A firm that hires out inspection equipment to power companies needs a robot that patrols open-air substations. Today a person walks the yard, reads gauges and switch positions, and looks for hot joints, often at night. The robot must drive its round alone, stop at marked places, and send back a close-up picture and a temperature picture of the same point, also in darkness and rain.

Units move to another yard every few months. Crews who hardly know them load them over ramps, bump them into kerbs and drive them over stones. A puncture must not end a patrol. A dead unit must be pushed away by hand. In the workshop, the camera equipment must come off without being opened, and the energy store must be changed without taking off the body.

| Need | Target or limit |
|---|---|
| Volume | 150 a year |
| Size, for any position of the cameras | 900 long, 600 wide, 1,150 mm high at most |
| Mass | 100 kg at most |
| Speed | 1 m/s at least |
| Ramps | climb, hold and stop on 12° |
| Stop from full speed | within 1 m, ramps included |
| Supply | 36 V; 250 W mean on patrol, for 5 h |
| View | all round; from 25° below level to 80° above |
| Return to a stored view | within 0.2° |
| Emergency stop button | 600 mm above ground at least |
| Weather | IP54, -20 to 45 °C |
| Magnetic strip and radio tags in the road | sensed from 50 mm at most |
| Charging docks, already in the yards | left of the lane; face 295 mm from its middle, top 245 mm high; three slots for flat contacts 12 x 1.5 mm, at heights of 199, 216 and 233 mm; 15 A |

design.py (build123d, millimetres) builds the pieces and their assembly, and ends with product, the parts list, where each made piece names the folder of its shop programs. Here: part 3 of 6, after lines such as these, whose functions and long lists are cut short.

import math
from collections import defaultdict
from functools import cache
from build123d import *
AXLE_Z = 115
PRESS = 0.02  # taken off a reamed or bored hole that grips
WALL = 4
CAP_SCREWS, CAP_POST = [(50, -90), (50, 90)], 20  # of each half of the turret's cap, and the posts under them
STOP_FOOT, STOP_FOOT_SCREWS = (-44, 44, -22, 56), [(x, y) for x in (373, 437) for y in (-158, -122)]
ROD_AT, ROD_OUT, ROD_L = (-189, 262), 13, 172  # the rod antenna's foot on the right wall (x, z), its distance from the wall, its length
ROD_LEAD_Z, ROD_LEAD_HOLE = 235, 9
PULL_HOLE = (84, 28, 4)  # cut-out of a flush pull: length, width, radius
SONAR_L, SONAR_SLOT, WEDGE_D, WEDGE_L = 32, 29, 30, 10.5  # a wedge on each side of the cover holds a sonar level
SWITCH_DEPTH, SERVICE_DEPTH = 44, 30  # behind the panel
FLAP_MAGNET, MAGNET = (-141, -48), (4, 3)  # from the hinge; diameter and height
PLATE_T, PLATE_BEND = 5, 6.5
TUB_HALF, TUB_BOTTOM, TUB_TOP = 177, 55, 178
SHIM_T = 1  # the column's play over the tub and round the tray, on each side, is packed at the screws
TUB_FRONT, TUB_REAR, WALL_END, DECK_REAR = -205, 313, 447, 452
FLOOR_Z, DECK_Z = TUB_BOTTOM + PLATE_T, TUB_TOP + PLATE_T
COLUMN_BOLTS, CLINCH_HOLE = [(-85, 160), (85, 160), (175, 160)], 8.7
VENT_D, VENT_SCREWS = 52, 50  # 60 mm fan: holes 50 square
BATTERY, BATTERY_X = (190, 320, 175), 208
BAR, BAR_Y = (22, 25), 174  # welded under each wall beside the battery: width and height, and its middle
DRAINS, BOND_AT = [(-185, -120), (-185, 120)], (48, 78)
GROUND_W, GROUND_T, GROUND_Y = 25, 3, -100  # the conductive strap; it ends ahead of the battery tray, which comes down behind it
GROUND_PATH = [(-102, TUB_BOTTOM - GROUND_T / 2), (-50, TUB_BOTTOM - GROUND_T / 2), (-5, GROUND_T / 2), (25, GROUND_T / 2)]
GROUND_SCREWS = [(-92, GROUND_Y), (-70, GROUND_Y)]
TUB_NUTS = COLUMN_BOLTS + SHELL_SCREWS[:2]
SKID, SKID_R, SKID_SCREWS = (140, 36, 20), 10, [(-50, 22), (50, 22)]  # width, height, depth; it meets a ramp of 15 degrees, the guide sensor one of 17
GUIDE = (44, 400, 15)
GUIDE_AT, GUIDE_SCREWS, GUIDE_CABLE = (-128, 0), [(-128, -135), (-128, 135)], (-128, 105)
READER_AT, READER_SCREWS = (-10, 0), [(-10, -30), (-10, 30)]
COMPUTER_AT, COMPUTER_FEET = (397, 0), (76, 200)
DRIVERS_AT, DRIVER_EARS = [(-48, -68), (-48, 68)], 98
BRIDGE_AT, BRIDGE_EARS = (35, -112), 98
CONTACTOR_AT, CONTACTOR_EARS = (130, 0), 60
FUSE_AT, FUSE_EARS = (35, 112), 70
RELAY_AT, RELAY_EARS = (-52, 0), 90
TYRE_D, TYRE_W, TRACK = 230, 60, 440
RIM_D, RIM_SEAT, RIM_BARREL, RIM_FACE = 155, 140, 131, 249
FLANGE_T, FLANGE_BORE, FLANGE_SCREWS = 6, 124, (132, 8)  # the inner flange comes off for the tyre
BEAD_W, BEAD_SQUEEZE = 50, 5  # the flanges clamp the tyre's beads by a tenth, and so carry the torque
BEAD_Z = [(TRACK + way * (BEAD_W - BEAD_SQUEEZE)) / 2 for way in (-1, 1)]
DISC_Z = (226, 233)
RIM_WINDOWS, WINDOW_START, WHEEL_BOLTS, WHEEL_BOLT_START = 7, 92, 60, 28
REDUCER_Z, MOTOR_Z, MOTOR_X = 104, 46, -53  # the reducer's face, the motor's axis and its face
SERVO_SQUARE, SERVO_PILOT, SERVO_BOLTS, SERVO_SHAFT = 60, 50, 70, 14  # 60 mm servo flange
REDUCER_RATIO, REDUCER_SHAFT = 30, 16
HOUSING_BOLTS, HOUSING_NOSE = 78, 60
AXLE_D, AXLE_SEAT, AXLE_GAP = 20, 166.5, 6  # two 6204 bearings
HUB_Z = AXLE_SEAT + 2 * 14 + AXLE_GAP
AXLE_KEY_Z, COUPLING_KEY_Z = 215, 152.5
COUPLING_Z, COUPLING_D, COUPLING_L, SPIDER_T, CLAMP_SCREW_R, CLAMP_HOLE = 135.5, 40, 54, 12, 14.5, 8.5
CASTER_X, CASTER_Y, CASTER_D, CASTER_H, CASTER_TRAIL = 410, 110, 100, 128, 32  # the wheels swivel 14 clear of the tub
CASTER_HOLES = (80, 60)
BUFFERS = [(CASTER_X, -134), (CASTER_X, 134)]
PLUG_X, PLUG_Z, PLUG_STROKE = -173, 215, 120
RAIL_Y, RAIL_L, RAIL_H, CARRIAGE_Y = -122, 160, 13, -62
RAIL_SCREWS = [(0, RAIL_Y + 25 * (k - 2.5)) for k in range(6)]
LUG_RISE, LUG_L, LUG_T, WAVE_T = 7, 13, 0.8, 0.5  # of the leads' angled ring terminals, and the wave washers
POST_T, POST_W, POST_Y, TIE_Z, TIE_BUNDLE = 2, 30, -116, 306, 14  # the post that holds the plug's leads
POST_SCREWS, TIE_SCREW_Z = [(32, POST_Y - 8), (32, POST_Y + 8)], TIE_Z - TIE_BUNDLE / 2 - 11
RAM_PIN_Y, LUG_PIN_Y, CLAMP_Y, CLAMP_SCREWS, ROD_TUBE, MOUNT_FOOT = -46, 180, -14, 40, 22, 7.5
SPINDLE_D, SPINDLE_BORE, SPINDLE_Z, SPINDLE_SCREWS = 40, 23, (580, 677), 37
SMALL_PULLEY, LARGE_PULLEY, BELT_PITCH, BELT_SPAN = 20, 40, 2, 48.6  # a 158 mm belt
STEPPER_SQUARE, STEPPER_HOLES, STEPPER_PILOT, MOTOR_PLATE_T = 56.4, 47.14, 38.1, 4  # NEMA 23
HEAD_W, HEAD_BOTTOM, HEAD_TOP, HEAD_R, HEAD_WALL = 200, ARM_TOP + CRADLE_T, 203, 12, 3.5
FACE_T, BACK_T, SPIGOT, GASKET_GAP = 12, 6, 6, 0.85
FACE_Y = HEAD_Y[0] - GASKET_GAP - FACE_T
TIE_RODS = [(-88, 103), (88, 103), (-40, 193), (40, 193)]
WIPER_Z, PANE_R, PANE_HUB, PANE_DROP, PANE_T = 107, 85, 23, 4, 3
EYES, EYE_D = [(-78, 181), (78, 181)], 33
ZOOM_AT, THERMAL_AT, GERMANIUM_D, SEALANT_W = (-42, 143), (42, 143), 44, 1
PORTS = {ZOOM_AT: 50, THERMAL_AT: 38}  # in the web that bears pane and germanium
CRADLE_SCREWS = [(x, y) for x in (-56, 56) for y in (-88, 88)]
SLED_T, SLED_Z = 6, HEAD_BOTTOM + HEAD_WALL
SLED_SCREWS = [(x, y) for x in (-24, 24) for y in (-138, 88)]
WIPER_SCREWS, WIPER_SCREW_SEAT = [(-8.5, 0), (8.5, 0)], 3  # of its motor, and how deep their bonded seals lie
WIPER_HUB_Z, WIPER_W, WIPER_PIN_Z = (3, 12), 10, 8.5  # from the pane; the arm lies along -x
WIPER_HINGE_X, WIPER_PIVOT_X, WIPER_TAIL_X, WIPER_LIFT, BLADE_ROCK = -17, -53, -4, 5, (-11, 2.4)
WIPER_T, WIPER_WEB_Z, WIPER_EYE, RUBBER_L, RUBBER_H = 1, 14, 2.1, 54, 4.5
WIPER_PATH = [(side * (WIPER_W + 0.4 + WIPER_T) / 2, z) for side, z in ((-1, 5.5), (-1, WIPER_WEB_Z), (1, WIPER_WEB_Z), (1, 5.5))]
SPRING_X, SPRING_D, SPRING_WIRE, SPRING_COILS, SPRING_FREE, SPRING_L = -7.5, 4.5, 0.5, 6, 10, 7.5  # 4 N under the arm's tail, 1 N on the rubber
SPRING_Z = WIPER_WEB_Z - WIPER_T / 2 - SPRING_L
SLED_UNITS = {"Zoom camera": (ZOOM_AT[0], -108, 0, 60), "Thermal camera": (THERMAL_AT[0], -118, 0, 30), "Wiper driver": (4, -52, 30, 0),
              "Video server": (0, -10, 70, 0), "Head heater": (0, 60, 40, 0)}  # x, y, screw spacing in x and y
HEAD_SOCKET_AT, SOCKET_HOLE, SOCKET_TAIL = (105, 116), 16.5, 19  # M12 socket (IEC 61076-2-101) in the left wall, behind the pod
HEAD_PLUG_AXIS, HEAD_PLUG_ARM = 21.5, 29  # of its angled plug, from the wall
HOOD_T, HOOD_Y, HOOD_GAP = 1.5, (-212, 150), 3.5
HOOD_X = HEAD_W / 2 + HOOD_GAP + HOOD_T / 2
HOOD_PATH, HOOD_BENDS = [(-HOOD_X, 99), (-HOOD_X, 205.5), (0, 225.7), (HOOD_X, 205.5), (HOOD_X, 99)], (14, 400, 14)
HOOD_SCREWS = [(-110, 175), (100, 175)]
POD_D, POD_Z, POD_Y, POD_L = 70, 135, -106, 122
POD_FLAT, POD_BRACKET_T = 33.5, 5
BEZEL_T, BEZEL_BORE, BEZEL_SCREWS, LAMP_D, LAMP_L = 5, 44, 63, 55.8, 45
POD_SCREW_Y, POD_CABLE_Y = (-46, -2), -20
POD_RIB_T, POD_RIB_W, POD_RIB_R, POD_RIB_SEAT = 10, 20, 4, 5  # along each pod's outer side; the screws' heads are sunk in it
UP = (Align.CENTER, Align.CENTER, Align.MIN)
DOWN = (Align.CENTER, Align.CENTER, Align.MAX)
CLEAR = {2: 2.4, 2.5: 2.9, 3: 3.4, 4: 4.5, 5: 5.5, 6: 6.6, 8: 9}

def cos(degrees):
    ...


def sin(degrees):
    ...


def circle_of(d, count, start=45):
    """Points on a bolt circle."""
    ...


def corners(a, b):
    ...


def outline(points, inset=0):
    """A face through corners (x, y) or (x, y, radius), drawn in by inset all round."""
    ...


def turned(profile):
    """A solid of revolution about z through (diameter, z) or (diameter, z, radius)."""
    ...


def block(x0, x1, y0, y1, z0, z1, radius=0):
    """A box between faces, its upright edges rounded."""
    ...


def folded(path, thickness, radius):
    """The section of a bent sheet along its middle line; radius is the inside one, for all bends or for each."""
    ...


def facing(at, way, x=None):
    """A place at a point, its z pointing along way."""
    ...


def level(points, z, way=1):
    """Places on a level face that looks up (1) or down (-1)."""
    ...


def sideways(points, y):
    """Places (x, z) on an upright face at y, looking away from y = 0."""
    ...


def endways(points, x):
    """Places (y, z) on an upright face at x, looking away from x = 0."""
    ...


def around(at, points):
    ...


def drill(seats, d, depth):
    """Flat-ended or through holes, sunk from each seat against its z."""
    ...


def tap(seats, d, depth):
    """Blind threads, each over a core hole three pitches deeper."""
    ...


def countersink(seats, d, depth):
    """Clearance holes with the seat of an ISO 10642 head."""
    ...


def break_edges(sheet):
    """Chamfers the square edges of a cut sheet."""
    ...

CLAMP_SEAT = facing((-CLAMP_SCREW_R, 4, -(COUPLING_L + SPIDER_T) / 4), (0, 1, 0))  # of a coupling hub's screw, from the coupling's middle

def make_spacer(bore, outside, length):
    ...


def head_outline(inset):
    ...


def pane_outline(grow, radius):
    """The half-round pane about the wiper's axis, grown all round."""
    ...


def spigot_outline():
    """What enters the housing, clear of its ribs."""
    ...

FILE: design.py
def make_face_plate():
    """z points forward from its front face; x and y are the head's x and z."""
    recess, depth = PANE_T + 1, FACE_T + SPIGOT
    with BuildPart() as face:
        with BuildSketch():
            add(head_outline(0))
        extrude(amount=-FACE_T)
        with BuildSketch(Plane.XY.offset(-FACE_T)):  # the chin
            with BuildLine():
                lip = ThreePointArc((-80, HEAD_BOTTOM + 1), (0, HEAD_BOTTOM - 17), (80, HEAD_BOTTOM + 1))
                Line(lip @ 1, lip @ 0)
            make_face()
        extrude(amount=FACE_T - recess)
        with BuildSketch(Plane.XY.offset(-FACE_T)):
            add(spigot_outline())
        extrude(amount=-SPIGOT)
        for grow, start, end in ((1, 0, recess), (-3, recess + 3, depth)):  # the pane's recess, and a pocket behind its web
            with BuildSketch(Plane.XY.offset(-start)):
                with Locations((0, WIPER_Z)):
                    add(pane_outline(grow, 3.2))
            extrude(amount=start - end, mode=Mode.SUBTRACT)
        for at, d in PORTS.items():
            drill(level([at], 0), d, depth)
        drill(level(EYES, 0), EYE_D + 2, recess)
        drill(level(EYES, 0), EYE_D - 7, depth)
        drill(level([(0, WIPER_Z)], 0), 6.3, depth)
        drill(level([(0, WIPER_Z)], -depth, -1), 8.4, 2)  # O-ring 6 x 1.5
        drill(level(around((0, WIPER_Z), WIPER_SCREWS), 0), CLEAR[3], depth)
        drill(level(around((0, WIPER_Z), WIPER_SCREWS), 0), 8, WIPER_SCREW_SEAT)
        tap(level(TIE_RODS, -depth, -1), 4, 9)
    return face.part


def make_back_plate():
    with BuildPart() as back:
        with BuildSketch():
            add(head_outline(0))
        extrude(amount=-BACK_T)
        with BuildSketch(Plane.XY.offset(-BACK_T)):
            add(spigot_outline())
        extrude(amount=-SPIGOT)
        with BuildSketch(Plane.XY.offset(-BACK_T - SPIGOT)):
            add(outline([(-80, 102, 8), (80, 102, 8), (80, 185, 8), (-80, 185, 8)]))
        extrude(amount=BACK_T + SPIGOT - 4, mode=Mode.SUBTRACT)
        drill(level(TIE_RODS, 0), CLEAR[4], BACK_T + SPIGOT)
    return back.part


def make_head_gasket():
    with BuildPart() as gasket:
        with BuildSketch():
            add(head_outline(0))
            add(head_outline(HEAD_WALL), mode=Mode.SUBTRACT)
        extrude(amount=1)
    return gasket.part


def make_pane_tape():
    """Pane and germanium both lie on it, and so are flush."""
    with BuildPart() as tape:
        with BuildSketch():
            add(pane_outline(0, 3))
        extrude(amount=1)
        for (x, z), d in PORTS.items():
            drill(level([(x, z - WIPER_Z)], 1), d, 1)
    return tape.part


def make_eye_tape():
    return make_spacer(EYE_D - 7, EYE_D, 1)


def sled_screws():
    return [(x + way * dx / 2, y + way * dy / 2) for x, y, dx, dy in SLED_UNITS.values() for way in (-1, 1)]


def make_sled():
    with BuildPart() as sled:
        with BuildSketch():
            add(outline([(-66, 100, 6), (-66, -150, 6), (-14, -150, 4), (-14, -80, 8), (14, -80, 8), (14, -150, 4), (66, -150, 6), (66, 100, 6)]))
            with Locations((0, 25)):
                RectangleRounded(100, 34, 10, mode=Mode.SUBTRACT)
        extrude(amount=SLED_T)
        drill(level(CRADLE_SCREWS, SLED_T), 6, SLED_T)
        drill(level(SLED_SCREWS, SLED_T), 4, SLED_T)
        countersink(level(sled_screws(), 0, -1), 4, SLED_T)
    return sled.part


def make_hood(brushed=True):
    front, rear = HOOD_Y
    with BuildPart() as hood:
        with BuildSketch(Plane.XZ.offset(-rear)):
            add(folded(HOOD_PATH, HOOD_T, HOOD_BENDS))
        extrude(amount=rear - front)
        with BuildSketch(Plane.YZ):  # its cheeks slope back to the face, and step up over the pods
            add(outline([(front, 189), (FACE_Y, HOOD_PATH[0][1]), (front, HOOD_PATH[0][1])]))
            add(outline([(-154, 80), (-154, 153, 8), (rear + 5, 153), (rear + 5, 80)]))
        extrude(amount=HEAD_W, both=True, mode=Mode.SUBTRACT)
        if brushed:
            break_edges(hood)
        for side in (-1, 1):
            drill(endways(HOOD_SCREWS, side * (HOOD_X + HOOD_T / 2)), CLEAR[4], HOOD_T)
    return hood.part


def make_pod():
    """z points forward from its front face; the cable leaves at +x. Both pods are alike."""
    with BuildPart() as pod:
        add(turned([(57, 0), (POD_D, 0), (POD_D, -POD_L, 6), (0, -POD_L), (0, 8 - POD_L), (50, 8 - POD_L), (50, -LAMP_L), (56, -LAMP_L), (56, -0.5)]))
        for x, end in ((POD_FLAT, -LAMP_L), (-POD_FLAT - 10, 0)):  # flats for the bracket and the rib
            add(block(x, x + 10, -20, 20, -POD_L, end), mode=Mode.SUBTRACT)
        tap(level(circle_of(BEZEL_SCREWS, 4), 0), 3, 7)
        drill(endways([(0, POD_Y - y) for y in POD_SCREW_Y], POD_FLAT), CLEAR[5], POD_D)
        drill(endways([(0, POD_Y - POD_CABLE_Y)], POD_FLAT), 6, 10)
    return pod.part


def make_pod_bracket():
    """x runs along the head's y."""
    with BuildPart() as bracket:
        add(block(POD_SCREW_Y[0] - 10, POD_SCREW_Y[1] + 10, -10, 10, 0, POD_BRACKET_T, 6))
        drill(level([(y, 0) for y in (*POD_SCREW_Y, POD_CABLE_Y)], POD_BRACKET_T), 6, POD_BRACKET_T)
    return bracket.part


def make_pod_rib():
    """x runs along the head's y."""
    with BuildPart() as rib:
        add(block(POD_Y, POD_SCREW_Y[1] + 10, -POD_RIB_W / 2, POD_RIB_W / 2, 0, POD_RIB_T, 6))
        fillet(rib.edges().group_by(Axis.Z)[-1], POD_RIB_R)
        seats = level([(y, 0) for y in POD_SCREW_Y], POD_RIB_T)
        drill(seats, CLEAR[5], POD_RIB_T)
        drill(seats, 10, POD_RIB_T - POD_RIB_SEAT)
    return rib.part


def make_bezel():
    with BuildPart() as bezel:
        add(turned([(BEZEL_BORE, 0), (POD_D, 0), (POD_D, BEZEL_T - 0.5), (POD_D - 1, BEZEL_T), (BEZEL_BORE + 5, BEZEL_T), (BEZEL_BORE, BEZEL_T - 2.5)]))
        drill(level(circle_of(BEZEL_SCREWS, 4), BEZEL_T), CLEAR[3], BEZEL_T)
    return bezel.part


def make_bezel_gasket():
    """It lies on both the pod's mouth and the lamp's rim."""
    with BuildPart() as gasket:
        add(ring(BEZEL_BORE, POD_D, 0, 1))
        drill(level(circle_of(BEZEL_SCREWS, 4), 1), CLEAR[3], 1)
    return gasket.part


def wiper_pin_seat(x):
    return facing((x, WIPER_W, WIPER_PIN_Z), (0, 1, 0))


def make_wiper_hub():
    """For all the wiper's pieces, z points forward from the pane."""
    low, high = WIPER_HUB_Z
    with BuildPart() as hub:
        add(block(WIPER_HINGE_X - 4, 9.5, -WIPER_W / 2, WIPER_W / 2, low, high, 1))
        with BuildSketch(Plane.XY.offset(low)) as collar:
            Circle(11)
            Rectangle(-WIPER_HINGE_X, WIPER_W, align=(Align.MAX, Align.CENTER))
            fillet(collar.vertices().filter_by_position(Axis.X, -11, -5), 3.2)
        extrude(amount=2)
        drill(level([(0, 0)], high), 6, high - low)
        drill(level([(SPRING_X, 0)], high), SPRING_D + 0.5, high - SPRING_Z)
        drill(endways([(0, (low + high) / 2)], 9.5), 3, 7.5)
        drill([wiper_pin_seat(WIPER_HINGE_X)], 2 - PRESS, 2 * WIPER_W)
    return hub.part


def make_wiper_arm():
    """A channel that rocks on the hub; the spring lifts its tail."""
    tip, low, high = WIPER_PIVOT_X - 6, WIPER_PATH[0][1], WIPER_WEB_Z + WIPER_T
    with BuildPart() as arm:
        with BuildSketch(Plane.YZ.offset(tip)):
            add(folded(WIPER_PATH, WIPER_T, WIPER_T))
        extrude(amount=WIPER_TAIL_X - tip)
        with BuildSketch(Plane.XZ):
            add(outline([(tip, high), (tip, low, 3), (WIPER_HINGE_X + 4, low, 3), (WIPER_TAIL_X, low + 3), (WIPER_TAIL_X, high)]))
        extrude(amount=WIPER_W, both=True, mode=Mode.INTERSECT)
        drill([wiper_pin_seat(x) for x in (WIPER_HINGE_X, WIPER_PIVOT_X)], WIPER_EYE, 2 * WIPER_W)
    return arm.part


def make_blade_holder():
    """It pivots in the arm, so that the rubber bears along its whole length."""
    with BuildPart() as holder:
        add(block(WIPER_PIVOT_X - RUBBER_L / 2, WIPER_PIVOT_X + RUBBER_L / 2, -2.5, 2.5, RUBBER_H, RUBBER_H + 3, 1))
        with BuildSketch(Plane.XY.offset(RUBBER_H)) as plan:
            with Locations((WIPER_PIVOT_X, 0)):
                Rectangle(8, WIPER_W)
                Rectangle(18, 5)
            fillet([v for v in plan.vertices() if abs(v.X - WIPER_PIVOT_X) < 5 and abs(v.Y) < 3], 1.7)
        extrude(amount=WIPER_PIN_Z + 3 - RUBBER_H)
        drill([wiper_pin_seat(WIPER_PIVOT_X)], 2 - PRESS, 2 * WIPER_W)
    return holder.part


def make_wiper_spring():
    return make_spacer(SPRING_D - 2 * SPRING_WIRE, SPRING_D, SPRING_L)


# ---------------------------------------------------------------- bought fasteners, bearings and seals
CAP_HEADS = {3: 5.5, 4: 7, 5: 8.5, 6: 10, 8: 13}  # ISO 4762
BUTTON_HEADS = {3: 5.7, 4: 7.6, 5: 9.5, 6: 10.5, 8: 14}  # ISO 7380
NUTS = {4: (7, 3.2), 5: (8, 4.7), 8: (13, 6.8)}  # ISO 4032: across flats, height
BONDED_SEALS = {3: (3.6, 7.5), 4: (4.5, 7), 5: (5.7, 9)}  # bore, outside
STUDS = {4: 10, 6: 12}  # of the rubber mounts

BEARINGS = {"608": (8, 22, 7), "6004": (20, 42, 12), "6008": (40, 68, 15), "6204": (20, 47, 14)}


def socket_screw(d, length, head, key, depth):
    with BuildPart(mode=Mode.PRIVATE) as screw:
        add(turned([(0, -length), (0.8 * d, -length), (d, 0.1 * d - length), *head]))
        with BuildSketch(Plane.XY.offset(head[-1][1])):
            RegularPolygon(key / 2, 6, major_radius=False)
        extrude(amount=-depth, mode=Mode.SUBTRACT)
    return screw.part


@cache
def make_cap_screw(d, length):
    head = CAP_HEADS[d]
    return socket_screw(d, length, [(d, 0), (head, 0), (head, 0.9 * d), (0.9 * head, d), (0, d)], 0.78 * d, 0.55 * d)


@cache
def make_button_screw(d, length):
    head = BUTTON_HEADS[d]
    return socket_screw(d, length, [(d, 0), (head, 0), (head, 0.08 * d), (0.86 * head, 0.38 * d, 0.6 * d), (0.46 * head, 0.55 * d), (0, 0.55 * d)], 0.63 * d, 0.35 * d)


@cache
def make_countersunk_screw(d, length):
    return socket_screw(d, length, [(d, -0.62 * d), (2.24 * d, 0), (0, 0)], 0.65 * d, 0.4 * d)


@cache
def make_set_screw(d, length):
    return socket_screw(d, length, [(d, 0), (0, 0)], d / 2, 0.4 * length)


def hexagon(flats, z0, z1, bore=0):
    with BuildPart(mode=Mode.PRIVATE) as part:
        with BuildSketch(Plane.XY.offset(z0)):
            RegularPolygon(flats / 2, 6, major_radius=False)
            if bore:
                Circle(bore / 2, mode=Mode.SUBTRACT)
        extrude(amount=z1 - z0)
    return part.part


@cache
def ring(bore, outside, z0, z1):
    return turned([(bore, z0), (outside, z0), (outside, z1), (bore, z1)])


@cache
def make_nut(d):
    return hexagon(NUTS[d][0], 0, NUTS[d][1], d)


def make_dome_nut():
    with BuildPart() as nut:
        add(make_nut(4))
        add(turned([(4, 3.2), (6.6, 3.2), (6.6, 8, 3.1), (0, 8), (0, 5.5), (4, 5.5)]))
    return nut.part


def make_hex_bolt(d, length):
    with BuildPart() as bolt:
        add([make_rod(d, length), hexagon(NUTS[d][0], 0, 0.7 * d)])
    return bolt.part


def make_stud(d, length):
    return turned([(0, 0), (d, 0), (d, length - 0.12 * d), (0.76 * d, length), (0, length)])


def make_ring_terminal():
    """Bent at a right angle; its barrel lies toward +x."""
    with BuildPart() as lug:
        add([ring(4.3, 8, 0, LUG_T), block(3, LUG_RISE, -2, 2, 0, LUG_T)])
        with Locations((LUG_RISE, 0)):
            Cylinder(2.5, LUG_L, align=UP)
    return lug.part


def make_cap_post():
    with BuildPart() as post:
        add([make_rod(4, 6), hexagon(7, 0, CAP_POST)])
        drill(level([(0, 0)], CAP_POST), 4, 10)
    return post.part


def make_shim():
    """Its slot opens toward +x."""
    with BuildPart() as shim:
        add(block(-10, 10, -10, 10, 0, SHIM_T, 2))
        add([ring(0, 7, 0, SHIM_T), block(0, 10, -3.5, 3.5, 0, SHIM_T)], mode=Mode.SUBTRACT)
    return shim.part


def make_pin(d, length):
    return turned([(0, 0), (0.8 * d, 0), (d, 0.1 * d), (d, length - 0.1 * d), (0.8 * d, length), (0, length)])


def make_spring_pin(d, length):
    """ISO 13337, as it sits in its hole."""
    with BuildPart() as pin:
        add(turned([(d - 1, 0), (d - 0.5, 0), (d, 0.7), (d, length - 0.7), (d - 0.5, length), (d - 1, length)]))
        add(block(-0.3, 0.3, 0, d, 0, length), mode=Mode.SUBTRACT)
    return pin.part


@cache
def make_key(width, length):
    """DIN 6885 A, standing on the floor of its seat."""
    with BuildPart() as key:
        with BuildSketch():
            SlotOverall(length, width)
        extrude(amount=width)
    return key.part


def make_rod(d, length):
    return turned([(0, 0), (d, 0), (d, 0.1 * d - length), (0.8 * d, -length), (0, -length)])


def make_ring(bore, outside, z0, z1):
    """A washer, sleeve, insert or disc."""
    return ring(bore, outside, z0, z1)


def make_hex_nut(flats, height, bore):
    return hexagon(flats, 0, height, bore)


def make_e_clip():
    with BuildPart() as clip:
        add(ring(9, 18.5, 0, 1.1))
        add(block(0, 10, -3.8, 3.8, 0, 1.1), mode=Mode.SUBTRACT)
    return clip.part


def make_circlip(bore, groove, thickness):
    """DIN 472, as it sits in its groove."""
    with BuildPart() as clip:
        add(ring(bore - 6, groove, 0, thickness))
        add(block(0, bore, -4, 4, 0, thickness), mode=Mode.SUBTRACT)
    return clip.part


def make_o_ring(bore, cord):
    with BuildPart() as seal:
        Torus((bore + cord) / 2, cord / 2)
    return seal.part


@cache
def make_lip_seal(d, outside):
    """7 wide; its rubber coat is 0.2 over the bore's size, and the air side lies on z = 0."""
    return turned([(d + 3, 0), (outside - 1, 0), (outside + 0.2, 0.7), (outside + 0.2, 6.3), (outside - 1, 7), (outside - 3.5, 7), (outside - 3.5, 2), (d + 5.5, 2),
                   (d + 5.5, 6.5), (d + 3, 6.5), (d, 5), (d + 3, 2)])


def race(size):
    d, outside, _ = BEARINGS[size]
    return round(d + 0.32 * (outside - d), 1)


def make_inner_ring(size):
    d, _, width = BEARINGS[size]
    return turned([(d + 0.6, 0), (race(size), 0), (race(size), width), (d + 0.6, width), (d, width - 0.3), (d, 0.3)])


@cache
def make_outer_ring(size):
    _, outside, width = BEARINGS[size]
    bore, rim = race(size) + 0.6, outside - 0.3 * (outside - BEARINGS[size][0])
    return turned([(bore, 0.3), (rim, 0.3), (rim, 0), (outside - 0.6, 0), (outside, 0.3), (outside, width - 0.3), (outside - 0.6, width), (rim, width), (rim, width - 0.3), (bore, width - 0.3)])


def make_bush():
    return turned([(12, 1), (20, 1), (20, 0), (14.04, 0), (14.04, -10.2), (13, -11), (12, -11)])


def make_locknut():
    with BuildPart() as nut:
        add(turned([(SPINDLE_D, 0), (50, 0), (54, 2), (54, 9), (SPINDLE_D, 9)]))
        with PolarLocations(27, 4):
            Box(5, 6, 20, mode=Mode.SUBTRACT)
    return nut.part


@cache
def make_gland():
    with BuildPart() as gland:
        add(turned([(7, -8), (12, -8), (12, 5.5), (16.8, 5.5), (16.8, 16), (15.9, 17), (12, 22), (7, 22)]))
        add(hexagon(15, 0, 3.5, 7))
    return gland.part


def make_cable_sleeve():
    return turned([(3.5, -1), (7.5, -1), (7.5, 0), (6, 0), (6, 20), (3.5, 20)])


P_CLIP_NYLON_D = 5  # diameter of the cable or bundle that it holds
P_CLIP_NYLON_W = 10  # width of the band
P_CLIP_NYLON_T = 1.2  # thickness of the band
P_CLIP_NYLON_BEND = 1  # inner radius of the upper leg's bend
P_CLIP_NYLON_HOLE = 4.4  # screw hole
P_CLIP_NYLON_HX = 10.5  # from the cable's axis to the screw
P_CLIP_NYLON_END = 15.5  # from the cable's axis to the legs' end


def make_p_clip_nylon_band():
    r, b = P_CLIP_NYLON_D / 2 + P_CLIP_NYLON_T / 2, P_CLIP_NYLON_BEND + P_CLIP_NYLON_T / 2  # to the middle of the band: the loop, the upper leg's bend
    zl, zu = r + P_CLIP_NYLON_T / 2, 1.5 * P_CLIP_NYLON_T + 0.2
    fall = math.asin((zl - zu - b) / (r + b))
    xb = (r + b) * math.cos(fall)
    deg = math.degrees(fall)
    with BuildPart() as band:
        with BuildLine(Plane.XZ) as path:
            Line((P_CLIP_NYLON_END, P_CLIP_NYLON_T / 2), (0, P_CLIP_NYLON_T / 2))
            CenterArc((0, zl), r, -90, -270 - deg)
            CenterArc((xb, zu + b), b, 180 - deg, 90 + deg)
            Line((xb, zu), (P_CLIP_NYLON_END, zu))
        with BuildSketch(Plane(origin=(P_CLIP_NYLON_END, 0, P_CLIP_NYLON_T / 2), x_dir=(0, 1, 0), z_dir=(-1, 0, 0))):
            Rectangle(P_CLIP_NYLON_W, P_CLIP_NYLON_T)
        sweep(path=path.line)
        with Locations((P_CLIP_NYLON_HX, 0)):
            Cylinder(P_CLIP_NYLON_HOLE / 2, 10, mode=Mode.SUBTRACT)
        fillet(band.edges().filter_by(Axis.Z).group_by(Axis.X)[-1], 0.4 * P_CLIP_NYLON_W)  # the legs' rounded ends
    return band.part


def make_head_socket():
    return turned([(0, 3.5), (8.4, 3.5), (8.4, -5), (12, -5), (12, 4), (19.2, 4), (20, 3.6), (20, 0), (16, 0), (16, -15), (7.5, -15), (7.5, -SOCKET_TAIL), (0, -SOCKET_TAIL)])


def make_head_plug():
    with BuildPart() as plug:  # its coupling screw is one with its body
        add(turned([(0, 3.5), (8.6, 3.5), (8.6, -4.5), (12, -4.5), (12, 4), (20, 4), (20, 9.5), (15, 9.5), (15, 11), (19, 11), (19, HEAD_PLUG_AXIS + 9.5, 4), (0, HEAD_PLUG_AXIS + 9.5)]))
        with Locations(facing((0, 0, HEAD_PLUG_AXIS), (-1, 0, 0))):
            add(turned([(0, 0), (13, 0), (13, 18), (8, HEAD_PLUG_ARM), (0, HEAD_PLUG_ARM)]))
    return plug.part


def make_lead_grommet():
    shank = ROD_LEAD_HOLE + 0.2
    return turned([(3, 2), (14, 2), (14, 0), (shank, 0), (shank, -WALL), (shank - 2, -WALL - 2), (3, -WALL - 2)])


def make_grommet(hole, panel):
    rim = hole + 5
    return turned([(hole - 6, 2), (rim, 2), (rim, 0), (hole, 0), (hole, -panel), (rim, -panel), (rim, -panel - 2), (hole - 6, -panel - 2)])


def make_cable_tie():
    """Its eye lies on z = 0 round the screw; the bundle runs along y, toward +x."""
    middle, r = TIE_Z - TIE_SCREW_Z, TIE_BUNDLE / 2
    with BuildPart() as tie:
        add([ring(5.3, 10.6, 0, 1.9), block(4.5, 11, -5.3, 5.3, 0, 8, 1)])
        with Locations(facing((middle, 0, r + 4.7), (0, 1, 0))):
            add(ring(2 * r, 2 * r + 2.6, -2.4, 2.4))
        add(block(10, middle, -2.4, 2.4, 3.4, 4.7))
    return tie.part


def make_magnet():
    d, height = MAGNET
    return turned([(0, 0), (d - 0.3, 0), (d, 0.2), (d, height - 0.2), (d - 0.3, height), (0, height)])


def make_ground_strap():
    """Conductive rubber, as it trails on the road."""
    with BuildPart() as strap:
        with BuildSketch(Plane.XZ.offset(-GROUND_Y)):
            add(folded(GROUND_PATH, GROUND_T, 15))
        extrude(amount=GROUND_W / 2, both=True)
        drill(level(GROUND_SCREWS, TUB_BOTTOM), CLEAR[6], GROUND_T)
    return strap.part


def make_clinch_nut():
    return turned([(6, -0.9), (CLINCH_HOLE, -0.9), (CLINCH_HOLE, 0), (11, 0), (11, 4), (6, 4)])


def mount_top(height, lean):
    return Pos(Z=height) * Rot(X=-lean)


@cache
def make_rubber_mount(d, thread, height, lean=0):
    """A stud below and a tapped hole above, as fitted: its rubber gives to the lean of the wall that it carries."""
    with BuildPart() as mount:
        add(turned([(0, -STUDS[thread]), (thread, -STUDS[thread]), (thread, 0), (d, 0), (d, height + 2), (0, height + 2)]))
        split(bisect_by=Plane(mount_top(height, lean)), keep=Keep.BOTTOM)
        drill([mount_top(height, lean)], thread, 8)
    return mount.part


# ---------------------------------------------------------------- bought running gear
def make_tyre():
    seat = BEAD_W / 2
    half = [(RIM_SEAT - 1, seat), (RIM_D + 1, seat), (RIM_D + 5, seat + 3.5), (190, TYRE_W / 2, 60), (TYRE_D - 3, seat + 2, 9), (TYRE_D, 9), (TYRE_D - 7, 8.5), (TYRE_D - 7, 5.5), (TYRE_D, 5)]
    with BuildPart() as tyre:
        add(turned(half + [(d, -z, *r) for d, z, *r in half[::-1]]))
        for side in (-1, 1):
            with BuildSketch(Plane.XY.offset(side * 13)):
                with PolarLocations(TYRE_D / 2, 36, 2.5 * side):
                    Rectangle(13, 5)
            extrude(amount=side * 20, mode=Mode.SUBTRACT)
    return tyre.part


MOTOR_SEAT = facing((MOTOR_X, 0, MOTOR_Z), (1, 0, 0), (0, 0, -1))  # on the reducer


def square_flange(z0, z1):
    return block(-SERVO_SQUARE / 2, SERVO_SQUARE / 2, -SERVO_SQUARE / 2, SERVO_SQUARE / 2, z0, z1, 3)


def output_profile(play):
    return [(0, 30 - play), (SERVO_SHAFT + play, 30 - play), (SERVO_SHAFT + play, 70 - play), (44 + play, 70 - play), (44 + play, 94 + play),
            (REDUCER_SHAFT + play, 94 + play), (REDUCER_SHAFT + play, COUPLING_Z - 4), (0, COUPLING_Z - 4)]


def input_profile(play):
    return [(0, 4), (24 + play, 4), (24 + play, 12 - play), (30 + play, 12 - play), (30 + play, 20 + play), (24 + play, 20 + play), (24 + play, 45 + play), (0, 45 + play)]


def make_reducer_case():
    with BuildPart() as case:
        add(turned([(0, 16), (56, 16, 4), (56, REDUCER_Z), (SERVO_PILOT - 0.04, REDUCER_Z), (SERVO_PILOT - 0.04, REDUCER_Z + 3), (0, REDUCER_Z + 3)]))
        add(square_flange(REDUCER_Z - 8, REDUCER_Z))
        with Locations(MOTOR_SEAT):
            add([square_flange(0, 12), ring(0, 40, 0, 40)])
            add([ring(0, SERVO_PILOT, 0, 4), turned(input_profile(0.1))], mode=Mode.SUBTRACT)
        add(turned(output_profile(0.1)), mode=Mode.SUBTRACT)
        drill(level(circle_of(SERVO_BOLTS, 4), REDUCER_Z), CLEAR[5], 8)
        drill([MOTOR_SEAT * at for at in level(circle_of(SERVO_BOLTS, 4), 0, -1)], 5, 12)
    return case.part


def make_reducer_output():
    with BuildPart() as shaft:
        add(turned(output_profile(0)))
        add(block(5, 10, -2.5, 2.5, COUPLING_Z - 26, COUPLING_Z - 6))
    return shaft.part


def make_reducer_input():
    with BuildPart() as sleeve:
        add(turned(input_profile(0)))
        add([ring(0, SERVO_SHAFT, 0, 31), block(0, 9.3, -2.5, 2.5, 0, 31)], mode=Mode.SUBTRACT)
    return sleeve.part


def rotor(d, length, core, back, play=0):
    """A motor's shaft, and the core that keeps it in."""
    return turned([(0, length), (d + play, length), (d + play, play - 8), (core + play, play - 8), (core + play, -back - play), (0, -back - play)])


def make_servo_stator():
    with BuildPart() as motor:
        add([square_flange(-112, 0), turned([(0, 3), (SERVO_PILOT - 0.04, 3), (SERVO_PILOT - 0.04, -100), (56, -100), (56, -135, 4), (0, -135)])])
        drill(level(circle_of(SERVO_BOLTS, 4), -7), 12, 130)
        drill(level(circle_of(SERVO_BOLTS, 4), 0), CLEAR[5], 7)
        add([block(-9, 9, 20, 40, -72, -52), block(-7, 7, 20, 38, -128, -116)])  # sockets for power and brake, and for the encoder
        add(rotor(SERVO_SHAFT, 30, 30, 100, 0.1), mode=Mode.SUBTRACT)
    return motor.part


def make_servo_rotor():
    with BuildPart() as shaft:
        add([rotor(SERVO_SHAFT, 30, 30, 100), block(4, 9, -2.5, 2.5, 8, 28)])
    return shaft.part


def jaws(play):
    with BuildSketch(mode=Mode.PRIVATE) as sketch:
        with PolarLocations(16, 2, 45):
            Rectangle(10 + play, 10 + play)
        Circle(COUPLING_D / 2, mode=Mode.INTERSECT)
    return sketch.sketch


def make_coupling_hub(bore, key):
    """About the coupling's middle; keyed, and slit for its clamp screw."""
    end, face = -COUPLING_L / 2, -SPIDER_T / 2
    with BuildPart() as hub:
        add(ring(bore, COUPLING_D, end, face))
        with BuildSketch(Plane.XY.offset(face)):
            add(jaws(0))
        extrude(amount=SPIDER_T - 1)
        add([block(0, (bore + key) / 2 - 0.2, -key / 2, key / 2, end, face), block(-COUPLING_D, 0, -0.5, 0.5, end, face)], mode=Mode.SUBTRACT)
        drill([CLAMP_SEAT], 4, 22)
        drill([CLAMP_SEAT], CLEAR[4], 4)
        drill([CLAMP_SEAT * Rot(X=180)], 7.6, 16)
    return hub.part


def make_coupling_spider():
    with BuildPart() as spider:
        with BuildSketch():
            Circle(COUPLING_D / 2 - 0.5)
            Circle(9, mode=Mode.SUBTRACT)
            for turn in (0, 90):
                add(jaws(0), rotation=turn, mode=Mode.SUBTRACT)
        extrude(amount=SPIDER_T / 2 - 0.2, both=True)
    return spider.part


CASTER_AXLE = facing((CASTER_TRAIL, 0, CASTER_D / 2), (0, -1, 0), (1, 0, 0))


def make_caster_plate():
    with BuildPart() as plate:
        add(block(-50, 50, -42.5, 42.5, CASTER_H - 3, CASTER_H, 8))
        add(turned([(0, CASTER_H - 3), (70, CASTER_H - 3), (70, 117.1, 3), (15.9, 117.1), (15.9, 108.9), (30, 108.9), (30, 105), (0, 105)]))
        drill(level(corners(*CASTER_HOLES), CASTER_H), CLEAR[8], 3)
    return plate.part


def make_caster_fork():
    with BuildPart() as fork:
        add(turned([(16, 109), (72, 109), (72, 117, 3), (16, 117)]))
        for side in (-1, 1):
            with BuildSketch(Plane.XZ.offset(side * 17)):
                add(outline([(-28, 110), (-22, 78, 40), (CASTER_TRAIL - 28, 30), (CASTER_TRAIL + 34, 60), (CASTER_TRAIL + 16, 94, 30), (28, 110)]))
            extrude(amount=side * 3)
            with Locations(CASTER_AXLE * Rot(Y=90 - side * 90)):  # shroud
                add(turned([(0, 16.1), (26, 16.1), (26, 17), (76, 17), (76, 21.5, 3), (40, 24), (0, 24)]))
        with Locations(CASTER_AXLE):
            Cylinder(5.95, 60, mode=Mode.SUBTRACT)
    return fork.part


def make_caster_axle():
    """With its two hub caps."""
    half = [(11.9, 24), (38, 24), (34, 25.5), (0, 25.5)]
    return turned([(d, -z) for d, z in half[::-1]] + half)


def make_caster_wheel():
    return turned([(12, -16), (CASTER_D, -16, 7), (CASTER_D, 16, 7), (12, 16)])


# ---------------------------------------------------------------- bought drives of plug, pan, tilt and wiper
def make_rail():
    with BuildPart() as rail:
        add(block(-6, 6, RAIL_Y - RAIL_L / 2, RAIL_Y + RAIL_L / 2, 0, 8))
        for x in (-6, 5):
            add(block(x, x + 1, -RAIL_L * 2, 0, 4.5, 6.5), mode=Mode.SUBTRACT)
        drill(level(RAIL_SCREWS, 8), 3.5, 8)
        drill(level(RAIL_SCREWS, 8), 6, 4.5)
    return rail.part


def make_carriage():
    with BuildPart() as carriage:
        add(block(-13.5, 13.5, -17.35, 17.35, 3, RAIL_H))
        for half, z0, z1 in ((6.05, 0, 4.55), (5.05, 0, 8), (6.05, 6.45, 8.05)):
            add(block(-half, half, -20, 20, z0, z1), mode=Mode.SUBTRACT)
        drill(level(corners(20, 15), RAIL_H), 3, 3.5)
    return carriage.part


PISTON_Z = 105  # the push rod lies along z, which is the robot's y


def make_push_rod():
    with BuildPart() as rod:
        add(turned([(14.1, -26), (ROD_TUBE, -26), (ROD_TUBE, 116), (30, 116), (30, LUG_PIN_Y - 9, 2), (0, LUG_PIN_Y - 9), (0, PISTON_Z + 8), (18.1, PISTON_Z + 8),
                    (18.1, PISTON_Z - PLUG_STROKE), (14.1, PISTON_Z - PLUG_STROKE)]))
        add(block(-5, 5, -8, 8, LUG_PIN_Y - 10, LUG_PIN_Y + 8))
        drill(endways([(0, LUG_PIN_Y)], 5), 6.1, 10)
    return rod.part


def make_ram():
    with BuildPart() as ram:
        add(turned([(0, RAM_PIN_Y + 9), (14, RAM_PIN_Y + 9), (14, PISTON_Z), (18, PISTON_Z), (18, PISTON_Z + 8), (0, PISTON_Z + 8)]))
        add(block(-3, 3, -4.6, 4.6, RAM_PIN_Y - 5, RAM_PIN_Y + 10))
        drill(endways([(0, RAM_PIN_Y)], 3), 5.05, 6)
    return ram.part


def make_plunger_switch():
    return turned([(0, -28), (6, -28), (6, 0), (3, 0), (3, 4, 1), (0, 4)])  # its plunger is pressed in; free, it stands 2 mm further out


def make_home_switch():
    return turned([(0, -26), (8, -26), (8, -1), (6, 0), (0, 0)])


def make_stepper():
    half = STEPPER_SQUARE / 2
    with BuildPart() as motor:
        add([block(-half, half, -half, half, -41, 0, 3), ring(0, STEPPER_PILOT, 0, 1.6), ring(0, 34, -55, -41)])
        drill(level(corners(STEPPER_HOLES, STEPPER_HOLES), -5), 11, 40)
        drill(level(corners(STEPPER_HOLES, STEPPER_HOLES), 0), 5.1, 5)
        add(rotor(6.35, 21, 24, 34, 0.1), mode=Mode.SUBTRACT)
    return motor.part


def make_stepper_shaft():
    with BuildPart() as shaft:
        add(rotor(6.35, 21, 24, 34))
        add(block(2.7, 4, -4, 4, 6, 21), mode=Mode.SUBTRACT)
    return shaft.part


def pulley_d(teeth):
    return teeth * BELT_PITCH / math.pi - 0.5


def make_pulley(teeth, bore):
    """GT2; its hub's end lies on z = 0."""
    d = pulley_d(teeth)
    with BuildPart() as pulley:
        add(turned([(bore, 0), (16, 0), (16, 7), (d + 4, 7), (d + 4, 8), (d, 8), (d, 15), (d + 4, 15), (d + 4, 16), (bore, 16)]))
        with BuildSketch(Plane.XY.offset(8)):
            with PolarLocations(d / 2 - 0.15, teeth):
                Circle(0.6)
        extrude(amount=7, mode=Mode.SUBTRACT)
        drill(endways([(0, 3.5)], 8), 4, 7)
    return pulley.part


def make_belt():
    large, small = pulley_d(LARGE_PULLEY) / 2, pulley_d(SMALL_PULLEY) / 2
    lean = math.degrees(math.asin((large - small) / BELT_SPAN))
    with BuildPart() as belt:
        with BuildSketch():
            for grow, mode in ((0.65, Mode.ADD), (0, Mode.SUBTRACT)):
                with BuildLine():
                    a, b = large + grow, small + grow
                    low = ThreePointArc((-a * cos(lean), a * sin(lean)), (0, -a), (a * cos(lean), a * sin(lean)))
                    high = ThreePointArc((b * cos(lean), BELT_SPAN + b * sin(lean)), (0, BELT_SPAN + b), (-b * cos(lean), BELT_SPAN + b * sin(lean)))
                    Line(low @ 1, high @ 0)
                    Line(high @ 1, low @ 0)
                make_face(mode=mode)
        extrude(amount=3, both=True)
    return belt.part


def make_slip_ring():
    with BuildPart() as stator:
        add(turned([(8.1, 2), (37, 2), (37, 0), (22, 0), (22, -30), (0, -30), (0, -24.1), (14.1, -24.1), (14.1, -3.9), (8.1, -3.9)]))
        drill(level(circle_of(30.5, 2, 0), 2), CLEAR[3], 2)
    return stator.part


def make_slip_ring_rotor():
    return turned([(0, 7), (8, 7), (8, -4), (14, -4), (14, -24), (0, -24)])


def make_wiper_motor():
    with BuildPart() as motor:
        add(turned([(0, 0), (22, 0), (22, -62, 1), (0, -62)]))
        add(rotor(6, 30, 12, 50, 0.1), mode=Mode.SUBTRACT)
        drill(level(WIPER_SCREWS, 0), 3, 5)
    return motor.part


def make_wiper_shaft():
    with BuildPart() as shaft:
        add(rotor(5.98, 30, 12, 50))
        add(block(2.5, 4, -4, 4, 21, 30), mode=Mode.SUBTRACT)
    return shaft.part


def make_wiper_blade():
    half = [(2.5, RUBBER_H), (2.5, 3.3), (0.3, 2.5), (0.3, 0)]
    with BuildPart() as blade:
        with BuildSketch(Plane.YZ.offset(WIPER_PIVOT_X)):
            add(outline(half + [(-y, z) for y, z in half[::-1]]))
        extrude(amount=RUBBER_L / 2, both=True)
    return blade.part


# ---------------------------------------------------------------- bought electrics and optics
def tapped_top(part, points, z, way, d, depth):
    with BuildPart(mode=Mode.PRIVATE) as unit:
        add(part)
        drill(level(points, z, way), d, depth)
    return unit.part


def make_battery():
    with BuildPart() as battery:
        add(block(-BATTERY[0] / 2, BATTERY[0] / 2, -BATTERY[1] / 2, BATTERY[1] / 2, 0, BATTERY[2], 6))
        add(block(-BATTERY[0] / 2 - 14, 0, 60, 110, 125, 150, 2))  # its socket
        with Locations(sideways([(0, 135)], -BATTERY[1] / 2) + sideways([(0, 135)], BATTERY[1] / 2)):  # grips
            Box(100, 30, 22, align=DOWN, mode=Mode.SUBTRACT)
    return battery.part


def finned_box(length, width, height, foot, holes, d):
    """A case with cooling fins on a foot plate (length, width) with screw holes."""
    with BuildPart(mode=Mode.PRIVATE) as unit:
        add([block(-foot[0] / 2, foot[0] / 2, -foot[1] / 2, foot[1] / 2, 0, 3, 3), block(-length / 2, length / 2, -width / 2, width / 2, 0, height, 2)])
        with Locations((0, 0, height)):
            with GridLocations(1, 12, 1, int(width // 12) - 1):
                Box(length, 7, 10, mode=Mode.SUBTRACT)
        drill(level(holes, 3), CLEAR[d], 3)
    return unit.part


def make_computer():
    return finned_box(96, 172, 62, (96, 220), corners(*COMPUTER_FEET), 6)


def make_servo_driver():
    return finned_box(86, 76, 36, (108, 76), circle_of(DRIVER_EARS, 2, 0), 4)


def make_wireless_bridge():
    return finned_box(86, 50, 28, (108, 50), circle_of(BRIDGE_EARS, 2, 0), 4)


def eared(body, spacing, width):
    with BuildPart(mode=Mode.PRIVATE) as unit:
        add([body, block(-spacing / 2 - 5, spacing / 2 + 5, -width / 2, width / 2, 0, 3, 4)])
        drill(level(circle_of(spacing, 2, 0), 3), CLEAR[4], 3)
    return unit.part


def make_contactor():
    return eared(turned([(0, 0), (40, 0), (40, 54, 4), (0, 54)]), CONTACTOR_EARS, 40)


def make_main_fuse():
    return eared(block(-28, 28, -13, 13, 0, 26, 4), FUSE_EARS, 26)


def make_stop_relay():
    return eared(block(-38, 38, -22.5, 22.5, 0, 40, 2), RELAY_EARS, 45)


def make_guide_sensor():
    return tapped_top(block(-GUIDE[0] / 2, GUIDE[0] / 2, -GUIDE[1] / 2, GUIDE[1] / 2, -GUIDE[2], 0, 3), around((-GUIDE_AT[0], 0), GUIDE_SCREWS), 0, 1, 5, 9)


def make_tag_reader():
    return tapped_top(block(-40, 40, -45, 45, -20, 0, 6), around((-READER_AT[0], 0), READER_SCREWS), 0, 1, 5, 9)


def make_fan():
    with BuildPart() as fan:
        add(block(-30, 30, -30, 30, 0, 25, 4))
        add(ring(26, 57, 0, 25), mode=Mode.SUBTRACT)
        with Locations((0, 0, 12.5)):
            with PolarLocations(20.5, 7):
                Box(18, 1.2, 18, rotation=(40, 0, 0))
        add([ring(34, 37, 23.5, 25), ring(45, 48, 23.5, 25), block(-29, 29, -1, 1, 23.5, 25), block(-1, 1, -29, 29, 23.5, 25)])
        drill(level(corners(VENT_SCREWS, VENT_SCREWS), 25), CLEAR[4], 25)
    return fan.part


def make_speaker():
    with BuildPart() as speaker:
        add([block(-30, 30, -30, 30, 0, 3, 4), turned([(0, 0), (56, 0), (56, 4), (36, 16), (40, 16), (40, 30), (0, 30)])])
        add(turned([(0, 0), (50, 0), (18, 11), (0, 8)]), mode=Mode.SUBTRACT)
        drill(level(corners(VENT_SCREWS, VENT_SCREWS), 3), CLEAR[4], 3)
    return speaker.part


def make_sonar():
    return turned([(0, -SONAR_L), (22, -SONAR_L), (22, 0), (27, 0), (27, 2.5, 1.5), (17, 2.5), (16, 1.5), (0, 1.5)])


def make_flush_pull():
    length, width, radius = PULL_HOLE
    with BuildPart() as pull:
        add([block(-length / 2 - 3, length / 2 + 3, -width / 2 - 3, width / 2 + 3, 0, 1.2, radius + 3), block(0.3 - length / 2, length / 2 - 0.3, 0.4 - width / 2, width / 2 - 0.4, -11, 0, radius)])
        add(block(2 - length / 2, length / 2 - 2, 2 - width / 2, width / 2 - 2, -9.5, 2, radius - 1), mode=Mode.SUBTRACT)
    return pull.part


def make_switch_body():
    """A 22 mm panel switch's collar and contact block."""
    with BuildPart() as body:
        add([turned([(0, -16), (22, -16), (22, 0), (29.5, 0), (29.5, 11, 2), (0, 11)]), block(-7.5, 7.5, -7.5, 7.5, -SWITCH_DEPTH, -16)])
    return body.part


def make_stop_head():
    return turned([(0, 11), (20, 11), (20, 20), (40, 20), (40, 32, 6), (0, 34)])


def make_switch_knob():
    with BuildPart() as knob:
        add([ring(0, 22, 11, 14), block(-3.5, 3.5, -11, 11, 11, 27, 2)])
    return knob.part


def make_service_socket():
    """With its cap screwed on."""
    return turned([(0, -SERVICE_DEPTH), (17, -SERVICE_DEPTH), (17, -16), (22, -16), (22, 0), (29.5, 0), (29.5, 3), (24, 3), (24, 4), (27, 4), (27, 17, 2), (0, 17)])


def make_rod_antenna():
    with BuildPart() as antenna:
        add([turned([(4.5, -14), (8, -14), (8, 0), (13, 0), (13, 30), (9, 80), (5, 90), (5, ROD_L - 12), (7, ROD_L - 10), (7, ROD_L, 2), (0, ROD_L), (0, 0), (4.5, 0)]), hexagon(15, 0, 6)])
    return antenna.part


def make_dome_base():
    return turned([(4.5, -16), (8, -16), (8, 0), (44, 0), (44, 7), (0, 7), (0, 0), (4.5, 0)])


def make_dome():
    return turned([(0, 7), (44, 7), (40, 28, 13), (0, 28)])


def make_whip_base():
    with BuildPart() as base:
        add([turned([(4.5, -14), (8, -14), (8, 0), (13, 0), (13, 20, 2), (0, 20), (0, 0), (4.5, 0)]), hexagon(15, 0, 6)])
    return base.part


def make_whip_coil():
    return turned([(0, 20), (9, 20), (11, 26), (11, 46), (9, 50), (0, 50)])


def make_whip():
    return turned([(0, 50), (8, 50), (6, 58), (2.5, 60), (2.5, 206), (4, 207), (4, 212, 1.5), (0, 212)])


def make_pane():
    with BuildPart() as pane:
        with BuildSketch():
            add(pane_outline(0, 3))
            with Locations((THERMAL_AT[0], THERMAL_AT[1] - WIPER_Z)):
                Circle(GERMANIUM_D / 2 + SEALANT_W, mode=Mode.SUBTRACT)
        extrude(amount=-PANE_T)
    return pane.part


def unit_screws(name):
    _, _, dx, dy = SLED_UNITS[name]
    return [(-dx / 2, -dy / 2), (dx / 2, dy / 2)]


def camera(name, size, back, front, lens):
    """On its foot on the sled; it looks along -y."""
    axis, y = ZOOM_AT[1] - SLED_Z - SLED_T, SLED_UNITS[name][1]
    with BuildPart(mode=Mode.PRIVATE) as unit:
        add([block(-10, 10, front, back, 0, axis), block(-size / 2, size / 2, front, back, axis - size / 2, axis + size / 2, 2)])
        with Locations(facing((0, front, axis), (0, -1, 0))):
            Cylinder(lens / 2, y + front - (FACE_Y + FACE_T + SPIGOT + 1), align=UP)
        drill(level(unit_screws(name), 0, -1), 4, 8)
    return unit.part


def make_zoom_camera():
    return camera("Zoom camera", 52, 50, -36, 46)


def make_thermal_camera():
    return camera("Thermal camera", 44, 28, -21, 40)


def make_video_server():
    return tapped_top(block(-45, 45, -20, 20, 0, 26, 2), unit_screws("Video server"), 0, -1, 4, 8)


def make_wiper_driver():
    return tapped_top(block(-20, 20, -14, 14, 0, 16, 2), unit_screws("Wiper driver"), 0, -1, 4, 8)


def make_head_heater():
    with BuildPart() as heater:
        add(block(-26, 26, -16, 16, 0, 52, 2))
        drill(sideways([(0, 30)], -16), 38, 10)
        drill(level(unit_screws("Head heater"), 0, -1), 4, 8)
    return heater.part


def make_pod_lamp():
    return turned([(0, -LAMP_L), (LAMP_D, -LAMP_L), (LAMP_D, 0), (43, 0), (30, 1.8, 40), (0, 2.2)])


# ---------------------------------------------------------------- assembly
# Screws, nuts and switches that go into metal are set in thread-locking sealant; the flanges of pan hub, cartridges, pod brackets, pod ribs and cradle
# are bedded in flange sealant. Neither is a piece
X, Y, Z = Vector(1, 0, 0), Vector(0, 1, 0), Vector(0, 0, 1)
SIDES = {"left": -1, "right": 1}
SCREW_KINDS = {"Cap screw": "ISO4762", "Button screw": "ISO7380", "Countersunk screw": "ISO10642", "Set screw": "ISO4026"}
places, bodies = defaultdict(list), defaultdict(list)
joins, joints, couples, stops, springs, drives, screws = [], [], [], [], [], [], {}


def spot(frame, *at):
    return [round(v, 3) for v in (frame * Pos(*at)).position]


def heading(frame, way):
    return [round(v, 5) for v in (frame * Pos(way)).position - frame.position]


class Bench:
    """Puts pieces together in a frame, and notes the steps. A move leads from a piece's place outward."""

    def __init__(self, name, frame=Location(), body="chassis"):
        self.name, self.frame, self.body, self.steps = name, frame, body, []

    def place(self, piece, at=Location(), body=None):
        places[piece].append(self.frame * at)
        copy = f"{piece}-{len(places[piece])}"
        bodies[body or self.body].append(copy)
        return copy

    def step(self, copies, *moves):
        step = {"put": copies}
        if len(moves) == 1:
            step |= {"from": heading(self.frame, moves[0].normalized()), "travel": round(moves[0].length, 1)}
        elif moves:
            step["path"] = [heading(self.frame, move) for move in moves]
        self.steps.append(step)
        return copies

    def put(self, piece, at=Location(), *moves, body=None):
        return self.step([self.place(piece, at, body)], *moves)[0]

    def along(self, piece, seats, travel, body=None, then=()):
        """Copies that come along their seats' z, which are parallel."""
        return self.step([self.place(piece, at, body) for at in seats], Vector(heading(seats[0], Z * travel)), *then)

    def screw(self, kind, d, length, seats, body=None, travel=None, then=()):
        screws[f"{kind} M{d}x{length}"] = {"bought": f"{SCREW_KINDS[kind]} M{d}x{length}", "finish": "stainless steel"}
        return self.along(f"{kind} M{d}x{length}", seats, travel or length + 2, body, then)

    def sealed(self, kind, d, length, seats):
        """Screws through a wall that keeps the weather out, each on a bonded seal."""
        self.along(f"Bonded seal M{d}", seats, 6)
        return self.screw(kind, d, length, [at * Pos(Z=1) for at in seats])

    def lay(self, piece, how, at=Location()):
        """A belt, tape or sealant that is wound or poured in its place."""
        copy = self.place(piece, at)
        self.steps.append({"put": [copy], "in_place": how})
        return copy

    def unit(self, parts, *moves):
        """The parts (piece, place, body) of one bought unit, put in together."""
        return self.step([self.place(*part) for part in parts], *moves)

    def bearing(self, size, at, inner, outer, *moves):
        return self.unit([(f"Bearing {size} inner ring", at, inner), (f"Bearing {size} outer ring", at, outer)], *moves)

    def take(self, bench, *moves):
        self.steps.append({"group": bench.name, "steps": bench.steps})
        self.step(["@" + bench.name], *moves)


def join(kind, copy, *others):
    joins.extend([other, copy, kind] for other in others)


def hinge(name, on, frame, way=Z, at=(0, 0, 0), **more):
    joints.append({"name": name, "type": "hinge", "on": on, "moves": name, "at": spot(frame, *at), "axis": heading(frame, way), **more})


def radial(z, r, way=X):
    """The seat of a key that lies along z."""
    return facing(way * r + Z * z, way, Z)


def axle_frame(side):
    """z points outward and y upward."""
    return facing((0, 0, AXLE_Z), Y * side, X * -side)

def build_tub():
    bench = Bench("tub")
    tub = bench.put("Tub")
    for side in SIDES.values():
        join("press", tub, *bench.along("Clinch nut", [facing((x, side * (TUB_HALF - PLATE_T), z), Y * -side, X) for x, z in TUB_NUTS], 20, then=[Z * 100]))
    join("press", tub, bench.put("Bonding stud", Pos(*BOND_AT, TUB_BOTTOM), -Z * 20))
    join("press", tub, *bench.along("Clinch nut", level(GROUND_SCREWS, FLOOR_Z), 20))
    nose = Bench("bulkhead", facing((TUB_FRONT, 0, FLOOR_Z), X, Y))
    front = nose.put("Bulkhead")
    join("press", front, *nose.along("Clinch nut", level(around((0, -PLATE_T), SKID_SCREWS), PLATE_T), 10))
    bench.take(nose, -X * 20)
    rear = bench.put("Rear bulkhead", facing((TUB_REAR - PLATE_T, 0, TUB_BOTTOM), X, Y), Z * 130)
    bars = bench.along("Tray bar", [Pos(0, side * BAR_Y, TUB_BOTTOM) for side in SIDES.values()], -30)
    aprons = [bench.put(f"{name.title()} apron", Location(), Y * side * 185) for name, side in SIDES.items()]
    deck = Bench("rear deck")
    rear_deck = deck.put("Rear deck", Pos(Z=TUB_TOP))
    for seats in (level(BUFFERS, DECK_Z), level(around(COMPUTER_AT, corners(*COMPUTER_FEET)) + STOP_FOOT_SCREWS, TUB_TOP, -1)):
        join("press", rear_deck, *deck.along("Clinch nut", seats, 10))
    bench.take(deck, Z * 20)
    plug_deck = bench.put("Plug deck", Pos(PLUG_X, 0, TUB_TOP), Z * 20)
    join("weld", tub, front, rear, rear_deck, plug_deck, *bars, *aprons)
    join("weld", rear, rear_deck, *bars)
    join("weld", front, plug_deck, *aprons)
    join("glue", bench.lay("Apron seal", "wound"), *aprons)
    bench.along("Nut M5", level([BOND_AT], FLOOR_Z), 15)
    skid = facing((TUB_FRONT, 0, TUB_BOTTOM), -X, -Y)
    bench.along("Nose skid", [skid], 10)
    seats = [skid * at for at in level(SKID_SCREWS, SKID[2])]
    bench.along("Mount washer", seats, 5)
    bench.screw("Button screw", 6, 35, [at * Pos(Z=3) for at in seats])
    return bench


def fit_drive(robot, name, side):
    frame, wheel, motor = axle_frame(side), f"{name} wheel", f"{name} motor"
    shaft = Bench(f"{name} axle", frame, wheel)
    axle = shaft.put("Axle")
    first = shaft.bearing("6204", Pos(Z=AXLE_SEAT), wheel, "chassis", Z * 85)
    shaft.put("Inner spacer", Pos(Z=AXLE_SEAT + 14), Z * 70)
    shaft.put("Outer spacer", Pos(Z=AXLE_SEAT + 14), Z * 70, body="chassis")
    second = shaft.bearing("6204", Pos(Z=HUB_Z - 14), wheel, "chassis", Z * 65)
    join("press", axle, first[0], second[0])
    coupling = Pos(Z=COUPLING_Z)
    shaft.put("Key 6x20", radial(COUPLING_KEY_Z, AXLE_D / 2 - 3.5), X * 12)
    join("clamp", axle, shaft.put("Coupling hub", coupling * Rot(X=180), -Z * 25))
    shaft.screw("Cap screw", 4, 12, [coupling * Rot(X=180) * CLAMP_SEAT])
    shaft.put("Coupling spider", coupling, -Z * 16)
    inner_hub = shaft.put("Inner coupling hub", coupling, -Z * 16)

    unit = Bench(f"{name} axle unit", frame)
    housing = unit.put("Axle housing")
    unit.take(shaft, Z * 90)
    unit.put("Circlip 47", Pos(Z=HUB_Z), Z * 48)
    join("press", housing, first[1], second[1], unit.put("Lip seal 35", Pos(Z=HUB_Z + 10) * Rot(X=180), Z * 45))
    robot.take(unit, Y * -side * 60, Z * 130)
    robot.screw("Button screw", 8, 16, [frame * at for at in level(circle_of(HOUSING_BOLTS, 4), TUB_HALF)])

    gear, turn = Bench(f"{name} gear motor", frame), Rot(Z=90 + 90 * side)
    seat = turn * MOTOR_SEAT * turn  # both motors lie forward, and their sockets look up
    _, output, sleeve = gear.unit([("Reducer case", turn, None), ("Reducer output", Location(), wheel), ("Reducer input", seat, motor)])
    servo = gear.unit([("Servo stator", seat, None), ("Servo rotor", seat, motor)], X * side * 35)
    gear.screw("Cap screw", 5, 16, [seat * at for at in level(circle_of(SERVO_BOLTS, 4), -7, -1)])
    robot.take(gear, Y * -side * 30, X * 62, Z * 130)
    robot.screw("Cap screw", 5, 16, [frame * at for at in level(circle_of(SERVO_BOLTS, 4), REDUCER_Z - 8, -1)], travel=101, then=[Z * 200])
    robot.screw("Cap screw", 4, 12, [frame * coupling * CLAMP_SEAT], wheel, travel=50)
    join("clamp", output, inner_hub)

    hinge(wheel, "chassis", Pos(0, side * TRACK / 2, AXLE_Z), -Y)
    hinge(motor, "chassis", frame * seat)
    couples.append({"follows": motor, "drive": wheel, "ratio": -side * REDUCER_RATIO, "between": [sleeve, output], "unit": True})
    drives.append({"joint": wheel, "by": servo, "rated": 17, "peak": 45, "speed": 600, "brake": True})


def fit_wheel(robot, name, side):
    frame, body = axle_frame(side), f"{name} wheel"
    robot.along("Key 6x25", [frame * radial(AXLE_KEY_Z, AXLE_D / 2 - 3.5)], 4, body, then=[Y * side * 30])
    robot.along("Hub", [frame], 50, body)
    robot.along("Axle washer", [frame * Pos(Z=230)], 12, body)
    robot.along("Axle screw", [frame * Pos(Z=232)], 20, body)
    wheel = Bench(body, frame, body)
    wheel.put("Rim")
    wheel.put("Tyre", Pos(Z=TRACK / 2), -Z * 65)
    wheel.put("Rim flange", Pos(Z=BEAD_Z[0] - FLANGE_T), -Z * 10)
    wheel.screw("Countersunk screw", 4, 16, level(circle_of(*FLANGE_SCREWS), BEAD_Z[0] - FLANGE_T, -1))
    robot.take(wheel, Y * side * 55)
    robot.screw("Button screw", 8, 16, [frame * at for at in level(circle_of(WHEEL_BOLTS, 4, WHEEL_BOLT_START), DISC_Z[1] - 2)], body)
